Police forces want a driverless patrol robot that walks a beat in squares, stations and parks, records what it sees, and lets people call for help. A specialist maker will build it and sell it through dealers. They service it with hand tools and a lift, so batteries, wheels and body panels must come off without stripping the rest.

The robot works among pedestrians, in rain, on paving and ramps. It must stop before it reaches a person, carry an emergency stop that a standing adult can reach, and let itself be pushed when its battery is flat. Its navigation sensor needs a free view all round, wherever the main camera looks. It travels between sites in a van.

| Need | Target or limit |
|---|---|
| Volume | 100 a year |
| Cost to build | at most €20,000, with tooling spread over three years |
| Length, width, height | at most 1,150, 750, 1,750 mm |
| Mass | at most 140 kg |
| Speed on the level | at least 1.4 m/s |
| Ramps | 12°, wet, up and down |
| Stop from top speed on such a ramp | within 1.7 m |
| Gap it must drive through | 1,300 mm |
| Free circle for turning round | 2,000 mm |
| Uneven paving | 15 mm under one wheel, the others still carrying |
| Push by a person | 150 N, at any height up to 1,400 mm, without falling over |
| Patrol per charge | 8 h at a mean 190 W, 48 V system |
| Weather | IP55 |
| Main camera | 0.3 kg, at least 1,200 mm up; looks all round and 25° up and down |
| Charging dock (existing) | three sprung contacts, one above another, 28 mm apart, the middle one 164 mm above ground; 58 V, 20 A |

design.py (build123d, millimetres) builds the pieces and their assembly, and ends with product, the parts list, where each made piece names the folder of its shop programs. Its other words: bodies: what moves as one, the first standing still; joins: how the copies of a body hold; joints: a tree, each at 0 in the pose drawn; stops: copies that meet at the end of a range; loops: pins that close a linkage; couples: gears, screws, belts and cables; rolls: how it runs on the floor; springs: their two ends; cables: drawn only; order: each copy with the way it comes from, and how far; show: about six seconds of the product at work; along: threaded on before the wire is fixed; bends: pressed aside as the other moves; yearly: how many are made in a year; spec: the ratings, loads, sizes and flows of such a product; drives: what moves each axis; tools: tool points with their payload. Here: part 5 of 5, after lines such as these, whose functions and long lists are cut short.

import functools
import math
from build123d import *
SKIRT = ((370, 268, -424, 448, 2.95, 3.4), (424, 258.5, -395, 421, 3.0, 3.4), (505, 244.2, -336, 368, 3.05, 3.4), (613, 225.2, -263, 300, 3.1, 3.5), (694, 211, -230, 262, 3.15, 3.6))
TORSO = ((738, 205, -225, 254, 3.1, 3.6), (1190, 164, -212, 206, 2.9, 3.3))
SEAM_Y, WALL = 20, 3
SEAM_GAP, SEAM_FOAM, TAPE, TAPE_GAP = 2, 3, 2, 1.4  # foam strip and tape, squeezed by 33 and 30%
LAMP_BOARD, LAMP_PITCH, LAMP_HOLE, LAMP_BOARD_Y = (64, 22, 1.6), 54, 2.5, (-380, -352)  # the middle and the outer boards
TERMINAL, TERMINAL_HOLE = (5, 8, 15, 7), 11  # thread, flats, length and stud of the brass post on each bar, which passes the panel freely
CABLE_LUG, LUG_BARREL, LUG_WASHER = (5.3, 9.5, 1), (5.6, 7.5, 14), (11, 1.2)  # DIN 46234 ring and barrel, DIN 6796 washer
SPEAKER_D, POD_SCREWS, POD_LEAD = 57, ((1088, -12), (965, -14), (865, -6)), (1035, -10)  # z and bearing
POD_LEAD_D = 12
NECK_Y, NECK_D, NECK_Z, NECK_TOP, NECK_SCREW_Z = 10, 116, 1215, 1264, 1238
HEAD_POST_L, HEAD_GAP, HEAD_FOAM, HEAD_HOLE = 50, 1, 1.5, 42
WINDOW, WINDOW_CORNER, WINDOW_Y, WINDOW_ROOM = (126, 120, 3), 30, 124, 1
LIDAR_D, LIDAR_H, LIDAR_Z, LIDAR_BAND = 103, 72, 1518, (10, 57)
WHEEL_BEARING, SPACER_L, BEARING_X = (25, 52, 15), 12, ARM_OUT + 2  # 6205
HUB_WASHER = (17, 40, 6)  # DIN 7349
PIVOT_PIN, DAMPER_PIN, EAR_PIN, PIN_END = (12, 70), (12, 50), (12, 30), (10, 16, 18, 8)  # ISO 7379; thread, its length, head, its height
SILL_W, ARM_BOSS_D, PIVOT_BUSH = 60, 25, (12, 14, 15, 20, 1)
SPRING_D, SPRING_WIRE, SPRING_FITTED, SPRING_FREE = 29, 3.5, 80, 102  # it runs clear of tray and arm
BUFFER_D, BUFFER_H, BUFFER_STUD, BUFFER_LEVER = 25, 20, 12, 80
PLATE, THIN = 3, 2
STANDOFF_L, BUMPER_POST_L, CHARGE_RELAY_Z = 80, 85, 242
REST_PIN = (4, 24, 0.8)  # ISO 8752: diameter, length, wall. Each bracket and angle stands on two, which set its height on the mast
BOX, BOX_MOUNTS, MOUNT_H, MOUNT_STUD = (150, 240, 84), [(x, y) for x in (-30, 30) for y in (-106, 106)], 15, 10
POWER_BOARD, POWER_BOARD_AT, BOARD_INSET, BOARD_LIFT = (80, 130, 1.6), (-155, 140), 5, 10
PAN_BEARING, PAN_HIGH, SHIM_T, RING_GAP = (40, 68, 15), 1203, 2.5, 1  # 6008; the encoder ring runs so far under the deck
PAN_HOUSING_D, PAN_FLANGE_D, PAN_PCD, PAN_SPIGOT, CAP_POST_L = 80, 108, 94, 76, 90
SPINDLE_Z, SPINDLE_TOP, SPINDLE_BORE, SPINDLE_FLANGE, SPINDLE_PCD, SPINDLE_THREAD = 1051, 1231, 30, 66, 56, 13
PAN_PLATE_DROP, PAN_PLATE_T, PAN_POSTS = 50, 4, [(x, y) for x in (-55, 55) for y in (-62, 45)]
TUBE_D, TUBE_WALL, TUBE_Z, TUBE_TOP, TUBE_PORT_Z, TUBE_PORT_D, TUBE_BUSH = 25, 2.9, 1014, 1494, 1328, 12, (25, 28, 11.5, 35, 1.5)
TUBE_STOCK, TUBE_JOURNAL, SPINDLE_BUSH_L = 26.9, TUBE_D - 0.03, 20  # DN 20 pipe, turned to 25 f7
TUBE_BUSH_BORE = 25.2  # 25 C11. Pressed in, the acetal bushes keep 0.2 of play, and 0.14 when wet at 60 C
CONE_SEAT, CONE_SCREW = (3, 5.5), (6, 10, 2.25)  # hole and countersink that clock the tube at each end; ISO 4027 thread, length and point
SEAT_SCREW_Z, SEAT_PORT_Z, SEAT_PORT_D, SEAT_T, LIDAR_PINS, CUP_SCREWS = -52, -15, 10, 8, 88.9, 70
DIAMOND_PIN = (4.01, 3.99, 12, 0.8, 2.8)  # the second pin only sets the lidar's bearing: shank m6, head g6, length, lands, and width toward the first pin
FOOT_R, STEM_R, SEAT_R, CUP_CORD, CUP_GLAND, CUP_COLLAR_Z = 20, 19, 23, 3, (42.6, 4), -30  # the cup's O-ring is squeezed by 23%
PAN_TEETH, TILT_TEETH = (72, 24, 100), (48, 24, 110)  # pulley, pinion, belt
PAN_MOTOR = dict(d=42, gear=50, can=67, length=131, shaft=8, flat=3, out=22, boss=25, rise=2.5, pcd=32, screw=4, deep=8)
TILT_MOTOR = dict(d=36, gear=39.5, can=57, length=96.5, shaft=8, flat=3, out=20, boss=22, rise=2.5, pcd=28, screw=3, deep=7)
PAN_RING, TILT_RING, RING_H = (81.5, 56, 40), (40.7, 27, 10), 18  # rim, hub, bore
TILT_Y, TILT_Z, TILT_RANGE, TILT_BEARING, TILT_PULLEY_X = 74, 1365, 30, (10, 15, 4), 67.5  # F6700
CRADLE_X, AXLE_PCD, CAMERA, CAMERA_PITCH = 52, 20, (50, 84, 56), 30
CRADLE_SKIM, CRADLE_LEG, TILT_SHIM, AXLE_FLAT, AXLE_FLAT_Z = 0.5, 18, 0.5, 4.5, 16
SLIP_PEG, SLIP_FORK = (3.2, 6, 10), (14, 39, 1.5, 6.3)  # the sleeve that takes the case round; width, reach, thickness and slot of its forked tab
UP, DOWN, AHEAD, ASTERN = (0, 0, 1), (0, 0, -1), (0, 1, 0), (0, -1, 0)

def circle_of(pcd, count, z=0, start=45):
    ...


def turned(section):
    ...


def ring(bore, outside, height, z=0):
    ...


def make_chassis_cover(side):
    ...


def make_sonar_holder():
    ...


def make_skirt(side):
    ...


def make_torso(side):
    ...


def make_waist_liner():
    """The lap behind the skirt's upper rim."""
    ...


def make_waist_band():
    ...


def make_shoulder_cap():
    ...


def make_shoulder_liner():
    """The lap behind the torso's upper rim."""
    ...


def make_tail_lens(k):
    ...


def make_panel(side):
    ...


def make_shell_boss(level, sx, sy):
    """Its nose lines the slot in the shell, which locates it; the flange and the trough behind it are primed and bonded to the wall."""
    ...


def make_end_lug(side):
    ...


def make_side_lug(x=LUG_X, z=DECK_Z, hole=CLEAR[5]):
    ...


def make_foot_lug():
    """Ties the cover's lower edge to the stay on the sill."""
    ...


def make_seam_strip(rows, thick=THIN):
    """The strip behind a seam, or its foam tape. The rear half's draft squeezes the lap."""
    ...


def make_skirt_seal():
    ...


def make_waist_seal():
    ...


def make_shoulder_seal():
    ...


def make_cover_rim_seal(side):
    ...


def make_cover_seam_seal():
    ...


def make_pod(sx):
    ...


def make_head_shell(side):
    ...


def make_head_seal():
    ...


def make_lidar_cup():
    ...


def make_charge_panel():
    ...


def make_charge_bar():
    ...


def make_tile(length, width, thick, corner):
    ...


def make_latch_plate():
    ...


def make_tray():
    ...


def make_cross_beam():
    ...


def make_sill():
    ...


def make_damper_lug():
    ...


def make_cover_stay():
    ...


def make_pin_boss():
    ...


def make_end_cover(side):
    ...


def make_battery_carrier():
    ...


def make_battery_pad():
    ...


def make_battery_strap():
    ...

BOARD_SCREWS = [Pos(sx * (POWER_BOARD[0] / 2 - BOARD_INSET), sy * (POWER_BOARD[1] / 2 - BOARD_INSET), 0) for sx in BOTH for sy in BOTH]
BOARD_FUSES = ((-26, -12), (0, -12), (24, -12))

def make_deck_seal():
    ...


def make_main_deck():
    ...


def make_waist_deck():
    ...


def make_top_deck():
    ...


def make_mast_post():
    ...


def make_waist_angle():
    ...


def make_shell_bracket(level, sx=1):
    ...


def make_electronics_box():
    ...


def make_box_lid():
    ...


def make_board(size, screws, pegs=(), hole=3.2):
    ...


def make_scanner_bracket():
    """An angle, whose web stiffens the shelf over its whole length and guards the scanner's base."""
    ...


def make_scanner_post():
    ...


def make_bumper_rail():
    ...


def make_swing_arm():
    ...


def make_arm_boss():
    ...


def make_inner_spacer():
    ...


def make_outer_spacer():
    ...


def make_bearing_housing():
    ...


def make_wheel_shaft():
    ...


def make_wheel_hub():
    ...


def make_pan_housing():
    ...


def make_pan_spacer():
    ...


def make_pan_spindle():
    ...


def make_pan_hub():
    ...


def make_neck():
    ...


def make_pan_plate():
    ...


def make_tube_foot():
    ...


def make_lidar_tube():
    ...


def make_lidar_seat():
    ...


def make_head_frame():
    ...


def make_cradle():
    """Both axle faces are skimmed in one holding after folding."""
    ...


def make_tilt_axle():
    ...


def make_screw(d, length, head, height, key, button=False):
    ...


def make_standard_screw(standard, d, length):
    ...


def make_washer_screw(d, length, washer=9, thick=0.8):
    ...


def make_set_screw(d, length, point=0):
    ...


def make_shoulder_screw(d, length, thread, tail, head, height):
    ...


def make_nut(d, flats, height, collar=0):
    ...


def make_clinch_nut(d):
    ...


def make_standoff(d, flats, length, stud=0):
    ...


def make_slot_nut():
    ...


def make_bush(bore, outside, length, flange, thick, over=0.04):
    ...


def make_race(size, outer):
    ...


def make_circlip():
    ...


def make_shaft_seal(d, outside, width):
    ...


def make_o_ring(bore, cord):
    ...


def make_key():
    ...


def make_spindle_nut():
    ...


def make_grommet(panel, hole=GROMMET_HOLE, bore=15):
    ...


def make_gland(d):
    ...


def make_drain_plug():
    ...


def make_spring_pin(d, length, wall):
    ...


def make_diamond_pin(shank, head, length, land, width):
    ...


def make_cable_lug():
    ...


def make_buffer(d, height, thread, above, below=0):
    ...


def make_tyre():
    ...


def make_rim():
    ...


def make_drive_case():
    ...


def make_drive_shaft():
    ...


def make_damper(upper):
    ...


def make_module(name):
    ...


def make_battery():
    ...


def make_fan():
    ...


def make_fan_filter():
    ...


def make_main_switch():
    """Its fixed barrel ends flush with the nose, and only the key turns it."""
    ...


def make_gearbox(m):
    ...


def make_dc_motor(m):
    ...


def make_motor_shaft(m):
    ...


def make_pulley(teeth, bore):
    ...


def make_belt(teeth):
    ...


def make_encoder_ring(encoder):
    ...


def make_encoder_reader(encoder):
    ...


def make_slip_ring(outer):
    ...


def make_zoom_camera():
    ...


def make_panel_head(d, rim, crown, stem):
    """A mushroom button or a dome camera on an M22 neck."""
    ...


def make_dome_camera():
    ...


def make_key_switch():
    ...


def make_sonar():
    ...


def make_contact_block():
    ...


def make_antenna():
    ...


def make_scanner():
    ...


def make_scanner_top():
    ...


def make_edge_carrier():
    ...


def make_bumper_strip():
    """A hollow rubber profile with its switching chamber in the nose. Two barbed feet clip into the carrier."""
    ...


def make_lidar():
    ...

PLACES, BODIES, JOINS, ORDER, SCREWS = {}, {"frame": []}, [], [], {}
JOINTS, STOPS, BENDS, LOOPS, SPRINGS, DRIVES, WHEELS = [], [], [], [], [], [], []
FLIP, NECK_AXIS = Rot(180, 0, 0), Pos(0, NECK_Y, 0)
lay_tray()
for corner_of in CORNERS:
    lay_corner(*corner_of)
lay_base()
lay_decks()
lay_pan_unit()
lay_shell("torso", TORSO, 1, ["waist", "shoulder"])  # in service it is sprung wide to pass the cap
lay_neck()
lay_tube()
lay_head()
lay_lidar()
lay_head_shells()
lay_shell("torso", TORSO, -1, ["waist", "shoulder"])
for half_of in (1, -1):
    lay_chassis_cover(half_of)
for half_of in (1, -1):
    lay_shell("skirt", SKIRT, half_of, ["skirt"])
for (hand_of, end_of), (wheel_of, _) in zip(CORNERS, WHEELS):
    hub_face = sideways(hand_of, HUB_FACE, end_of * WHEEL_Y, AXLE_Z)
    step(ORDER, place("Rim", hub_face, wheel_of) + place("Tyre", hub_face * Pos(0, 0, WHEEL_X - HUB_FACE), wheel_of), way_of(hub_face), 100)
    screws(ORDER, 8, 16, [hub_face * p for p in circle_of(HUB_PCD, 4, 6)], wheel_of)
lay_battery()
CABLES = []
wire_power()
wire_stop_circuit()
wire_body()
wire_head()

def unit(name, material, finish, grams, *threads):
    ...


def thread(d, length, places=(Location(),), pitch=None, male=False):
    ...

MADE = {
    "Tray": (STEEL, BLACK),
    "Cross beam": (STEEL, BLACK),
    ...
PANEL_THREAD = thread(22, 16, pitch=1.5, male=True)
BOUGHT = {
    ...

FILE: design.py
    "Dome camera": unit("wide-angle dome camera 2 MP, PoE 3 W, M22", "aluminium", "#2b3550 plastic", 70, PANEL_THREAD),
    "Camera nut": unit("hex lock nut M22x1.5", "brass", "nickel", 8, thread(22, 4, [FLIP], 1.5)),
    "Microphone": unit("electret microphone 9.8 x 5, sealed", "aluminium", "aluminium", 1),
    "Speaker": unit("weatherproof speaker 57 mm, 8 ohm 5 W", "steel", "black paint", 70),
    "Antenna": unit("stub antenna 5G and WLAN, M12 bulkhead with gasket, IP67", "plastic", "black plastic", 50, thread(12, 12, pitch=1, male=True)),
    "Antenna nut": unit("hex lock nut M12x1", "brass", "nickel", 3, thread(12, 3, [FLIP], 1)),
}


def copies(piece, shape):
    return [at * shape for at in PLACES[piece]]


if __name__ == "__main__":
    assembly = Compound(children=[
        *copies("Tray", make_tray()),  # Tray
        *copies("Cross beam", make_cross_beam()),  # Cross beam
        *copies("Sill", make_sill()),  # Sill
        *copies("Damper lug", make_damper_lug()),  # Damper lug
        *copies("Pin boss", make_pin_boss()),  # Pin boss
        *copies("Cover stay", make_cover_stay()),  # Cover stay
        *copies("Rear end cover", make_end_cover(-1)),  # Rear end cover
        *copies("Front end cover", make_end_cover(1)),  # Front end cover
        *copies("Battery carrier", make_battery_carrier()),  # Battery carrier
        *copies("Battery strap", make_battery_strap()),  # Battery strap
        *copies("Battery pad", make_battery_pad()),  # Battery pad
        *copies("Main deck", make_main_deck()),  # Main deck
        *copies("Waist deck", make_waist_deck()),  # Waist deck
        *copies("Top deck", make_top_deck()),  # Top deck
        *copies("Mast post", make_mast_post()),  # Mast post
        *copies("Waist angle", make_waist_angle()),  # Waist angle
        *copies("Skirt bracket", make_shell_bracket("skirt")),  # Skirt bracket
        *copies("Waist bracket", make_shell_bracket("waist")),  # Waist bracket
        *copies("Left shoulder bracket", make_shell_bracket("shoulder", -1)),  # Left shoulder bracket
        *copies("Right shoulder bracket", make_shell_bracket("shoulder")),  # Right shoulder bracket
        *copies("Electronics box", make_electronics_box()),  # Electronics box
        *copies("Box lid", make_box_lid()),  # Box lid
        *copies("Distribution board", make_board(POWER_BOARD, BOARD_SCREWS, BOARD_FUSES)),  # Distribution board
        *copies("Lamp board", make_board(LAMP_BOARD, circle_of(LAMP_PITCH, 2, 0, 0), hole=LAMP_HOLE)),  # Lamp board
        *copies("Scanner bracket", make_scanner_bracket()),  # Scanner bracket
        *copies("Scanner post", make_scanner_post()),  # Scanner post
        *copies("Bumper rail", make_bumper_rail()),  # Bumper rail
        *copies("Swing arm", make_swing_arm()),  # Swing arm
        *copies("Arm boss", make_arm_boss()),  # Arm boss
        *copies("Bearing housing", make_bearing_housing()),  # Bearing housing
        *copies("Wheel shaft", make_wheel_shaft()),  # Wheel shaft
        *copies("Inner spacer", make_inner_spacer()),  # Inner spacer
        *copies("Outer spacer", make_outer_spacer()),  # Outer spacer
        *copies("Wheel hub", make_wheel_hub()),  # Wheel hub
        *copies("Pan housing", make_pan_housing()),  # Pan housing
        *copies("Pan spacer", make_pan_spacer()),  # Pan spacer
        *copies("Pan spindle", make_pan_spindle()),  # Pan spindle
        *copies("Pan hub", make_pan_hub()),  # Pan hub
        *copies("Neck", make_neck()),  # Neck
        *copies("Pan plate", make_pan_plate()),  # Pan plate
        *copies("Tube foot", make_tube_foot()),  # Tube foot
        *copies("Lidar tube", make_lidar_tube()),  # Lidar tube
        *copies("Lidar seat", make_lidar_seat()),  # Lidar seat
        *copies("Lidar cup", make_lidar_cup()),  # Lidar cup
        *copies("Head frame", make_head_frame()),  # Head frame
        *copies("Cradle", make_cradle()),  # Cradle
        *copies("Tilt axle", make_tilt_axle()),  # Tilt axle
        *copies("Rear chassis cover", make_chassis_cover(-1)),  # Rear chassis cover
        *copies("Rear skirt", make_skirt(-1)),  # Rear skirt
        *copies("Rear torso", make_torso(-1)),  # Rear torso
        *copies("Rear head shell", make_head_shell(-1)),  # Rear head shell
        *copies("Rear cover lug", make_end_lug(-1)),  # Rear cover lug
        *copies("Rear left skirt boss", make_shell_boss("skirt", -1, -1)),  # Rear left skirt boss
        *copies("Rear right skirt boss", make_shell_boss("skirt", 1, -1)),  # Rear right skirt boss
        *copies("Rear left waist boss", make_shell_boss("waist", -1, -1)),  # Rear left waist boss
        *copies("Rear right waist boss", make_shell_boss("waist", 1, -1)),  # Rear right waist boss
        *copies("Rear left shoulder boss", make_shell_boss("shoulder", -1, -1)),  # Rear left shoulder boss
        *copies("Rear right shoulder boss", make_shell_boss("shoulder", 1, -1)),  # Rear right shoulder boss
        *copies("Front chassis cover", make_chassis_cover(1)),  # Front chassis cover
        *copies("Front skirt", make_skirt(1)),  # Front skirt
        *copies("Front torso", make_torso(1)),  # Front torso
        *copies("Front head shell", make_head_shell(1)),  # Front head shell
        *copies("Front cover lug", make_end_lug(1)),  # Front cover lug
        *copies("Front left skirt boss", make_shell_boss("skirt", -1, 1)),  # Front left skirt boss
        *copies("Front right skirt boss", make_shell_boss("skirt", 1, 1)),  # Front right skirt boss
        *copies("Front left waist boss", make_shell_boss("waist", -1, 1)),  # Front left waist boss
        *copies("Front right waist boss", make_shell_boss("waist", 1, 1)),  # Front right waist boss
        *copies("Front left shoulder boss", make_shell_boss("shoulder", -1, 1)),  # Front left shoulder boss
        *copies("Front right shoulder boss", make_shell_boss("shoulder", 1, 1)),  # Front right shoulder boss
        *copies("Waist band", make_waist_band()),  # Waist band
        *copies("Waist liner", make_waist_liner()),  # Waist liner
        *copies("Shoulder cap", make_shoulder_cap()),  # Shoulder cap
        *copies("Shoulder liner", make_shoulder_liner()),  # Shoulder liner
        *copies("Side lug", make_side_lug()),  # Side lug
        *copies("Foot lug", make_foot_lug()),  # Foot lug
        *copies("Sonar holder", make_sonar_holder()),  # Sonar holder
        *copies("Skirt seam strip", make_seam_strip(SKIRT)),  # Skirt seam strip
        *copies("Torso seam strip", make_seam_strip(TORSO)),  # Torso seam strip
        *copies("Left pod", make_pod(-1)),  # Left pod
        *copies("Right pod", make_pod(1)),  # Right pod
        *copies("Stop panel", make_panel(-1)),  # Stop panel
        *copies("Call panel", make_panel(1)),  # Call panel
        *copies("Charge panel", make_charge_panel()),  # Charge panel
        *copies("Charge bar", make_charge_bar()),  # Charge bar
        *copies("Latch plate", make_latch_plate()),  # Latch plate
        *copies("Left tail lens", make_tail_lens(-1)),  # Left tail lens
        *copies("Middle tail lens", make_tail_lens(0)),  # Middle tail lens
        *copies("Right tail lens", make_tail_lens(1)),  # Right tail lens
        *copies("Clinch nut M3", make_clinch_nut(3)),  # Clinch nut M3
        *copies("Clinch nut M4", make_clinch_nut(4)),  # Clinch nut M4
        *copies("Clinch nut M5", make_clinch_nut(5)),  # Clinch nut M5
        *copies("Clinch nut M6", make_clinch_nut(6)),  # Clinch nut M6
        *copies("Set screw M4x6", make_set_screw(4, 6)),  # Set screw M4x6
        *copies("Set screw M4x12", make_set_screw(4, 12)),  # Set screw M4x12
        *copies("Set screw M5x8", make_set_screw(5, 8)),  # Set screw M5x8
        *copies("Cone screw", make_set_screw(*CONE_SCREW)),  # Cone screw
        *copies("Shell screw", make_washer_screw(4, 30)),  # Shell screw
        *copies("Bar screw", make_washer_screw(4, 12)),  # Bar screw
        *copies("Terminal screw", make_washer_screw(TERMINAL[0], 10, *LUG_WASHER)),  # Terminal screw
        *copies("Terminal post", make_standoff(*TERMINAL)),  # Terminal post
        *copies("Cable lug", make_cable_lug()),  # Cable lug
        *copies("Insert M3", ring(3, 4, 6, -6)),  # Insert M3
        *copies("Insert M4", ring(4, 5, 8, -8)),  # Insert M4
        *copies("Lamp screw", make_screw(2.2, 6.5, 4.2, 1.8, 1.5, True)),  # Lamp screw
        *copies("Lock nut M4", make_nut(4, 7, 3.2, 1.8)),  # Lock nut M4
        *copies("Lock nut M8", make_nut(8, 13, 6.8, 2.4)),  # Lock nut M8
        *copies("Lock nut M6", make_nut(6, 10, 5.2, 1.8)),  # Lock nut M6
        *copies("Lidar pin", turned(((0, 0), (2, 0, 0.3), (2, 12, 0.3), (0, 12)))),  # Lidar pin
        *copies("Diamond pin", make_diamond_pin(*DIAMOND_PIN)),  # Diamond pin
        *copies("Rest pin", make_spring_pin(*REST_PIN)),  # Rest pin
        *copies("Hub washer", ring(*HUB_WASHER)),  # Hub washer
        *copies("Hub nut", make_nut(16, 24, 10)),  # Hub nut
        *copies("Wheel bearing inner ring", make_race(WHEEL_BEARING, False)),  # Wheel bearing inner ring
        *copies("Wheel bearing outer ring", make_race(WHEEL_BEARING, True)),  # Wheel bearing outer ring
        *copies("Pan bearing inner ring", make_race(PAN_BEARING, False)),  # Pan bearing inner ring
        *copies("Pan bearing outer ring", make_race(PAN_BEARING, True)),  # Pan bearing outer ring
        *copies("Tilt bearing inner ring", make_race(TILT_BEARING, False)),  # Tilt bearing inner ring
        *copies("Tilt bearing outer ring", make_race(TILT_BEARING, True)),  # Tilt bearing outer ring
        *copies("Circlip", make_circlip()),  # Circlip
        *copies("Shaft seal", make_shaft_seal(35, WHEEL_BEARING[1], 7)),  # Shaft seal
        *copies("Reducer seal", make_o_ring(42, 4)),  # Reducer seal
        *copies("Cup seal", make_o_ring(2 * STEM_R, CUP_CORD)),  # Cup seal
        *copies("Tilt shim", ring(TILT_BEARING[0] + 0.1, 12, TILT_SHIM)),  # Tilt shim
        *copies("Hub key", make_key()),  # Hub key
        *copies("Pivot bush", make_bush(*PIVOT_BUSH)),  # Pivot bush
        *copies("Tube bush", make_bush(*TUBE_BUSH, TUBE_BUSH_BORE - TUBE_D)),  # Tube bush
        *copies("Spindle bush", ring(TUBE_BUSH_BORE, SPINDLE_BORE, SPINDLE_BUSH_L)),  # Spindle bush
        *copies("Pivot pin", make_shoulder_screw(*PIVOT_PIN, *PIN_END)),  # Pivot pin
        *copies("Damper pin", make_shoulder_screw(*DAMPER_PIN, *PIN_END)),  # Damper pin
        *copies("Ear pin", make_shoulder_screw(*EAR_PIN, *PIN_END)),  # Ear pin

        *copies("Slot nut", make_slot_nut()),  # Slot nut
        *copies("Long standoff", make_standoff(5, 10, STANDOFF_L)),  # Long standoff
        *copies("Bumper post", make_standoff(8, 13, BUMPER_POST_L)),  # Bumper post
        *copies("Cap post", make_standoff(5, 8, CAP_POST_L)),  # Cap post
        *copies("Plate post", make_standoff(5, 8, PAN_PLATE_DROP)),  # Plate post
        *copies("Head post", make_standoff(3, 5.5, HEAD_POST_L)),  # Head post
        *copies("Board standoff", make_standoff(3, 5.5, BOARD_LIFT)),  # Board standoff
        *copies("Wall grommet", make_grommet(PLATE)),  # Wall grommet
        *copies("Beam grommet", make_grommet(THIN)),  # Beam grommet
        *copies("Pod grommet", make_grommet(WALL, POD_LEAD_D, 3)),  # Pod grommet
        *copies("Cable seal", ring(4, SEAT_PORT_D + 1, 6)),  # Cable seal
        *copies("Gland M12", make_gland(12)),  # Gland M12
        *copies("Gland M16", make_gland(16)),  # Gland M16
        *copies("Gland M20", make_gland(20)),  # Gland M20
        *copies("Drain plug", make_drain_plug()),  # Drain plug
        *copies("Deck seal", make_deck_seal()),  # Deck seal
        *copies("Rear rim seal", make_cover_rim_seal(-1)),  # Rear rim seal
        *copies("Front rim seal", make_cover_rim_seal(1)),  # Front rim seal
        *copies("Cover seam seal", make_cover_seam_seal()),  # Cover seam seal
        *copies("Skirt seal", make_skirt_seal()),  # Skirt seal
        *copies("Waist seal", make_waist_seal()),  # Waist seal
        *copies("Shoulder seal", make_shoulder_seal()),  # Shoulder seal
        *copies("Skirt seam tape", make_seam_strip(SKIRT, TAPE)),  # Skirt seam tape
        *copies("Torso seam tape", make_seam_strip(TORSO, TAPE)),  # Torso seam tape
        *copies("Collar seal", ring(PAN_HOUSING_D, PAN_HOUSING_D + 2 * TAPE, WALL)),  # Collar seal
        *copies("Chin seal", ring(NECK_D, NECK_D + 2 * TAPE, WALL)),  # Chin seal
        *copies("Head seal", make_head_seal()),  # Head seal
        *copies("Felt ring", ring(HEAD_HOLE, 54, 4)),  # Felt ring
        *copies("Bump stop", make_buffer(BUFFER_D, BUFFER_H, 6, BUFFER_STUD)),  # Bump stop
        *copies("Rubber mount", make_buffer(15, MOUNT_H, 4, MOUNT_STUD, MOUNT_STUD)),  # Rubber mount
        *copies("Tyre", make_tyre()),  # Tyre
        *copies("Rim", make_rim()),  # Rim
        *copies("Wheel drive", make_drive_case()),  # Wheel drive
        *copies("Wheel drive shaft", make_drive_shaft()),  # Wheel drive shaft
        *copies("Damper body", make_damper(True)),  # Damper body
        *copies("Damper rod", make_damper(False)),  # Damper rod
        *copies("Spring", ring(SPRING_D - 2 * SPRING_WIRE, SPRING_D, SPRING_FITTED)),  # Spring
        *copies("Battery", make_battery()),  # Battery
        *copies("Main switch", make_main_switch()),  # Main switch
        *copies("Fan", make_fan()),  # Fan
        *copies("Fan filter", make_fan_filter()),  # Fan filter
        *copies("Motor driver", make_module("Motor driver")),  # Motor driver
        *copies("Contactor", make_module("Contactor")),  # Contactor
        *copies("Head contactor", make_module("Head contactor")),  # Head contactor
        *copies("Safety relay", make_module("Safety relay")),  # Safety relay
        *copies("Charge relay", make_module("Charge relay")),  # Charge relay
        *copies("Brake release unit", make_module("Brake release unit")),  # Brake release unit
        *copies("Skirt junction", make_module("Skirt junction")),  # Skirt junction
        *copies("Converter", make_module("Converter")),  # Converter
        *copies("Computer", make_module("Computer")),  # Computer
        *copies("Router", make_module("Router")),  # Router
        *copies("Body controller", make_module("Body controller")),  # Body controller
        *copies("Servo driver", make_module("Servo driver")),  # Servo driver
        *copies("Inertial unit", make_module("Inertial unit")),  # Inertial unit
        *copies("Support washer", ring(PAN_BEARING[0] + 0.1, 48, SHIM_T)),  # Support washer
        *copies("Spindle nut", make_spindle_nut()),  # Spindle nut
        *copies("Neck seal", turned(((32.2, 3), (37.5, -0.9), (39, -0.9), (35.5, 3.5), (38, 4), (37, 8), (32.2, 8)))),  # Neck seal
        *copies("Pan motor", make_dc_motor(PAN_MOTOR)),  # Pan motor
        *copies("Pan gearbox", make_gearbox(PAN_MOTOR)),  # Pan gearbox
        *copies("Pan motor shaft", make_motor_shaft(PAN_MOTOR)),  # Pan motor shaft
        *copies("Pan pulley", make_pulley(PAN_TEETH[0], PAN_BEARING[0])),  # Pan pulley
        *copies("Pan belt", make_belt(PAN_TEETH)),  # Pan belt
        *copies("Pan encoder ring", make_encoder_ring(PAN_RING)),  # Pan encoder ring
        *copies("Pan encoder reader", make_encoder_reader(PAN_RING)),  # Pan encoder reader
        *copies("Tilt motor", make_dc_motor(TILT_MOTOR)),  # Tilt motor
        *copies("Tilt gearbox", make_gearbox(TILT_MOTOR)),  # Tilt gearbox
        *copies("Tilt motor shaft", make_motor_shaft(TILT_MOTOR)),  # Tilt motor shaft
        *copies("Tilt pulley", make_pulley(TILT_TEETH[0], TILT_BEARING[0])),  # Tilt pulley
        *copies("Tilt belt", make_belt(TILT_TEETH)),  # Tilt belt
        *copies("Tilt encoder ring", make_encoder_ring(TILT_RING)),  # Tilt encoder ring
        *copies("Tilt encoder reader", make_encoder_reader(TILT_RING)),  # Tilt encoder reader
        *copies("Pinion", make_pulley(PAN_TEETH[1], PAN_MOTOR["shaft"])),  # Pinion
        *copies("Slip ring case", make_slip_ring(True)),  # Slip ring case
        *copies("Slip ring core", make_slip_ring(False)),  # Slip ring core
        *copies("Slip ring peg", ring(*SLIP_PEG)),  # Slip ring peg
        *copies("Zoom camera", make_zoom_camera()),  # Zoom camera
        *copies("Window", make_tile(*WINDOW, WINDOW_CORNER)),  # Window
        *copies("Lidar", make_lidar()),  # Lidar
        *copies("Lidar window", ring(LIDAR_D - 8, LIDAR_D - 1, LIDAR_BAND[1] - LIDAR_BAND[0], LIDAR_BAND[0])),  # Lidar window
        *copies("Lidar screw", make_screw(6.35, 12.7, 11, 3.4, 4, True)),  # Lidar screw
        *copies("Scanner", make_scanner()),  # Scanner
        *copies("Scanner top", make_scanner_top()),  # Scanner top
        *copies("Sonar", make_sonar()),  # Sonar
        *copies("Contact strip", make_bumper_strip()),  # Contact strip
        *copies("Edge carrier", make_edge_carrier()),  # Edge carrier
        *copies("Key switch", make_key_switch()),  # Key switch
        *copies("Depth camera", make_dome_camera()),  # Depth camera
        *copies("Stop button", make_panel_head(58, 19, 26, 9)),  # Stop button
        *copies("Call button", make_panel_head(50, 15, 20, 6)),  # Call button
        *copies("Contact block", make_contact_block()),  # Contact block
        *copies("Dome camera", make_dome_camera()),  # Dome camera
        *copies("Camera nut", make_nut(22, 27, 4)),  # Camera nut
        *copies("Microphone", turned(((0, 0), (4.9, 0), (4.9, 5), (0, 5)))),  # Microphone
        *copies("Speaker", turned(((0, 6), (SPEAKER_D / 2 - 4, 0), (SPEAKER_D / 2, 0), (SPEAKER_D / 2, 5), (16, 12), (16, 20), (0, 20)))),  # Speaker
        *copies("Antenna", make_antenna()),  # Antenna
        *copies("Antenna nut", make_nut(12, 17, 3)),  # Antenna nut
        *copies("Cap screw M3x6", make_standard_screw("ISO4762", 3, 6)),  # Cap screw M3x6
        *copies("Cap screw M3x8", make_standard_screw("ISO4762", 3, 8)),  # Cap screw M3x8
        *copies("Cap screw M3x10", make_standard_screw("ISO4762", 3, 10)),  # Cap screw M3x10
        *copies("Cap screw M3x12", make_standard_screw("ISO4762", 3, 12)),  # Cap screw M3x12
        *copies("Cap screw M3x16", make_standard_screw("ISO4762", 3, 16)),  # Cap screw M3x16
        *copies("Cap screw M4x8", make_standard_screw("ISO4762", 4, 8)),  # Cap screw M4x8
        *copies("Cap screw M4x10", make_standard_screw("ISO4762", 4, 10)),  # Cap screw M4x10
        *copies("Cap screw M4x12", make_standard_screw("ISO4762", 4, 12)),  # Cap screw M4x12
        *copies("Cap screw M4x20", make_standard_screw("ISO4762", 4, 20)),  # Cap screw M4x20
        *copies("Cap screw M4x35", make_standard_screw("ISO4762", 4, 35)),  # Cap screw M4x35
        *copies("Cap screw M5x12", make_standard_screw("ISO4762", 5, 12)),  # Cap screw M5x12
        *copies("Cap screw M5x20", make_standard_screw("ISO4762", 5, 20)),  # Cap screw M5x20
        *copies("Cap screw M5x25", make_standard_screw("ISO4762", 5, 25)),  # Cap screw M5x25
        *copies("Cap screw M8x16", make_standard_screw("ISO4762", 8, 16)),  # Cap screw M8x16
        *copies("Button screw M3x8", make_standard_screw("ISO7380", 3, 8)),  # Button screw M3x8
        *copies("Button screw M3x10", make_standard_screw("ISO7380", 3, 10)),  # Button screw M3x10
        *copies("Button screw M4x10", make_standard_screw("ISO7380", 4, 10)),  # Button screw M4x10
        *copies("Button screw M5x8", make_standard_screw("ISO7380", 5, 8)),  # Button screw M5x8
        *copies("Button screw M5x10", make_standard_screw("ISO7380", 5, 10)),  # Button screw M5x10
        *copies("Button screw M5x12", make_standard_screw("ISO7380", 5, 12)),  # Button screw M5x12
        *copies("Button screw M5x16", make_standard_screw("ISO7380", 5, 16)),  # Button screw M5x16
        *copies("Button screw M6x10", make_standard_screw("ISO7380", 6, 10)),  # Button screw M6x10
        *copies("Button screw M6x12", make_standard_screw("ISO7380", 6, 12)),  # Button screw M6x12
        *copies("Button screw M8x20", make_standard_screw("ISO7380", 8, 20)),  # Button screw M8x20
        *copies("Button screw M8x30", make_standard_screw("ISO7380", 8, 30)),  # Button screw M8x30
    ])

ARMS = [joint["name"] for joint in JOINTS if joint["name"].endswith("arm")]
product = {
    "name": "Police patrol robot",
    "yearly": 100,
    "pieces": {**{name: {"folder": name.lower().replace(" ", "_"), "material": material, "finish": finish} for name, (material, finish) in MADE.items()}, **BOUGHT},
    "bodies": BODIES,
    "joins": JOINS,
    "joints": JOINTS,
    "stops": STOPS,
    "bends": BENDS,
    "loops": LOOPS,
    "springs": SPRINGS,
    "couples": [{"follows": "pan motor", "drive": "head pan", "between": ["Pinion-1", "Pan pulley-1"], "belt": "Pan belt-1"},
                {"follows": "tilt motor", "drive": "camera tilt", "between": ["Pinion-2", "Tilt pulley-1"], "belt": "Tilt belt-1"}],
    "drives": DRIVES,
    "rolls": {"along": AHEAD, "wheels": WHEELS},
    "tools": [{"on": "Cradle-1", "at": [0, NECK_Y + TILT_Y + CAMERA[1] / 2, TILT_Z], "payload_kg": 0.3}],
    # 48 V, battery, 60 A fuse, 40 A rated and 59 A for seconds, two 10 mm2 cores: main switch, M5 terminals of the distribution board.
    # 58 V from the dock, 20 A, 2.5 mm2: outer charge bars, their brass posts and lugs, charge relay (25 A fuse, blocking diode), battery. The dock feeds the relay's coil by the middle bar, so off the dock all bars are dead.
    # 48 V drives, fuses F1 and F2 of 30 A, each 17 A rated and 26.5 A for seconds, 4 mm2: a pole of both contactors in series, a dual driver; one hybrid cable takes phases, brake and encoder to each wheel drive.
    # 48 V services, fuse F3 10 A: converter. 24 V, 12 A: computer, router, body controller, safety relay, brakes (1.2 A), brake release unit.
    # 24 V and CAN from the body controller, 5 A: fans; through the head contactor, pan driver (motor, ring encoder) and, by the slip ring, tilt driver (motor, ring encoder).
    # 12 and 5 V from the body controller, 2 A: by the skirt junction, lamp boards and both sonar buses; inertial unit, call button, microphone; its amplifier drives the speakers.
    # PoE from the router, 35 W: lidar, both scanners, both dome cameras, the depth camera that finds kerbs and drops and, by the slip ring, the zoom camera. CAN: computer, wheel drivers, battery, safety relay.
    # Safety relay, inputs: stop button (two NC contacts), contact strip, both scanners' outputs, each wheel's speed and direction, the contactors' feedback, key switch. Computer, cameras and radio stay on, and are not in this chain.
    # Its outputs, at once: the head contactor's coils, which cut pan and tilt; to each wheel driver, safe torque off and the brakes' own 24 V, which it cuts whatever the motors feed into the bus. Half a second later: both main contactors' coils.
    # It selects the scanners' fields by the wheels' speed and direction, and never mutes one: with something in a field, the robot does not move toward it at any speed.
    # Ahead, 250 wider than the tyres each side: 1850 at 1.56 m/s (it stops in 500 dry, 550 wet and 1450 at worst), 800 at 0.8 m/s (440 at worst), 450 at 0.25 m/s (69). The strip only backs this up, for what lies under the scan.
    # Astern, at 0.1 m/s at most (20): 400. That holds for docking too, since the dock's sprung contact arm reaches in under the scan. A turn on the spot needs both fields clear to 900 from the middle; the robot sweeps 620.
    # Key switch, left: reset, which also lets it back away from a pressed strip if the field astern is clear. Right: with the torque off, the brake release unit opens the brakes from its own cells, so that a dead robot can be pushed.
    "cables": CABLES,
    "order": ORDER,
    "show": [{"move": {"roll": 500}, "seconds": 1.5},
             {"move": {"head pan": -150, "camera tilt": -25, **{arm: 4 for arm in ARMS[2:]}}, "seconds": 2.5},
             {"move": {"head pan": 40, "camera tilt": 25, **{arm: 0 for arm in ARMS[2:]}}, "seconds": 3.2},
             {"move": {"roll": 0, "head pan": 0, "camera tilt": 0}, "light": True, "seconds": 1.5}],
    "spec": {"grams": 110000, "size": [None, None, LIDAR_Z + LIDAR_H], "volts": 48, "watts": 190, "ip": 55, "run_hours": 8},
}
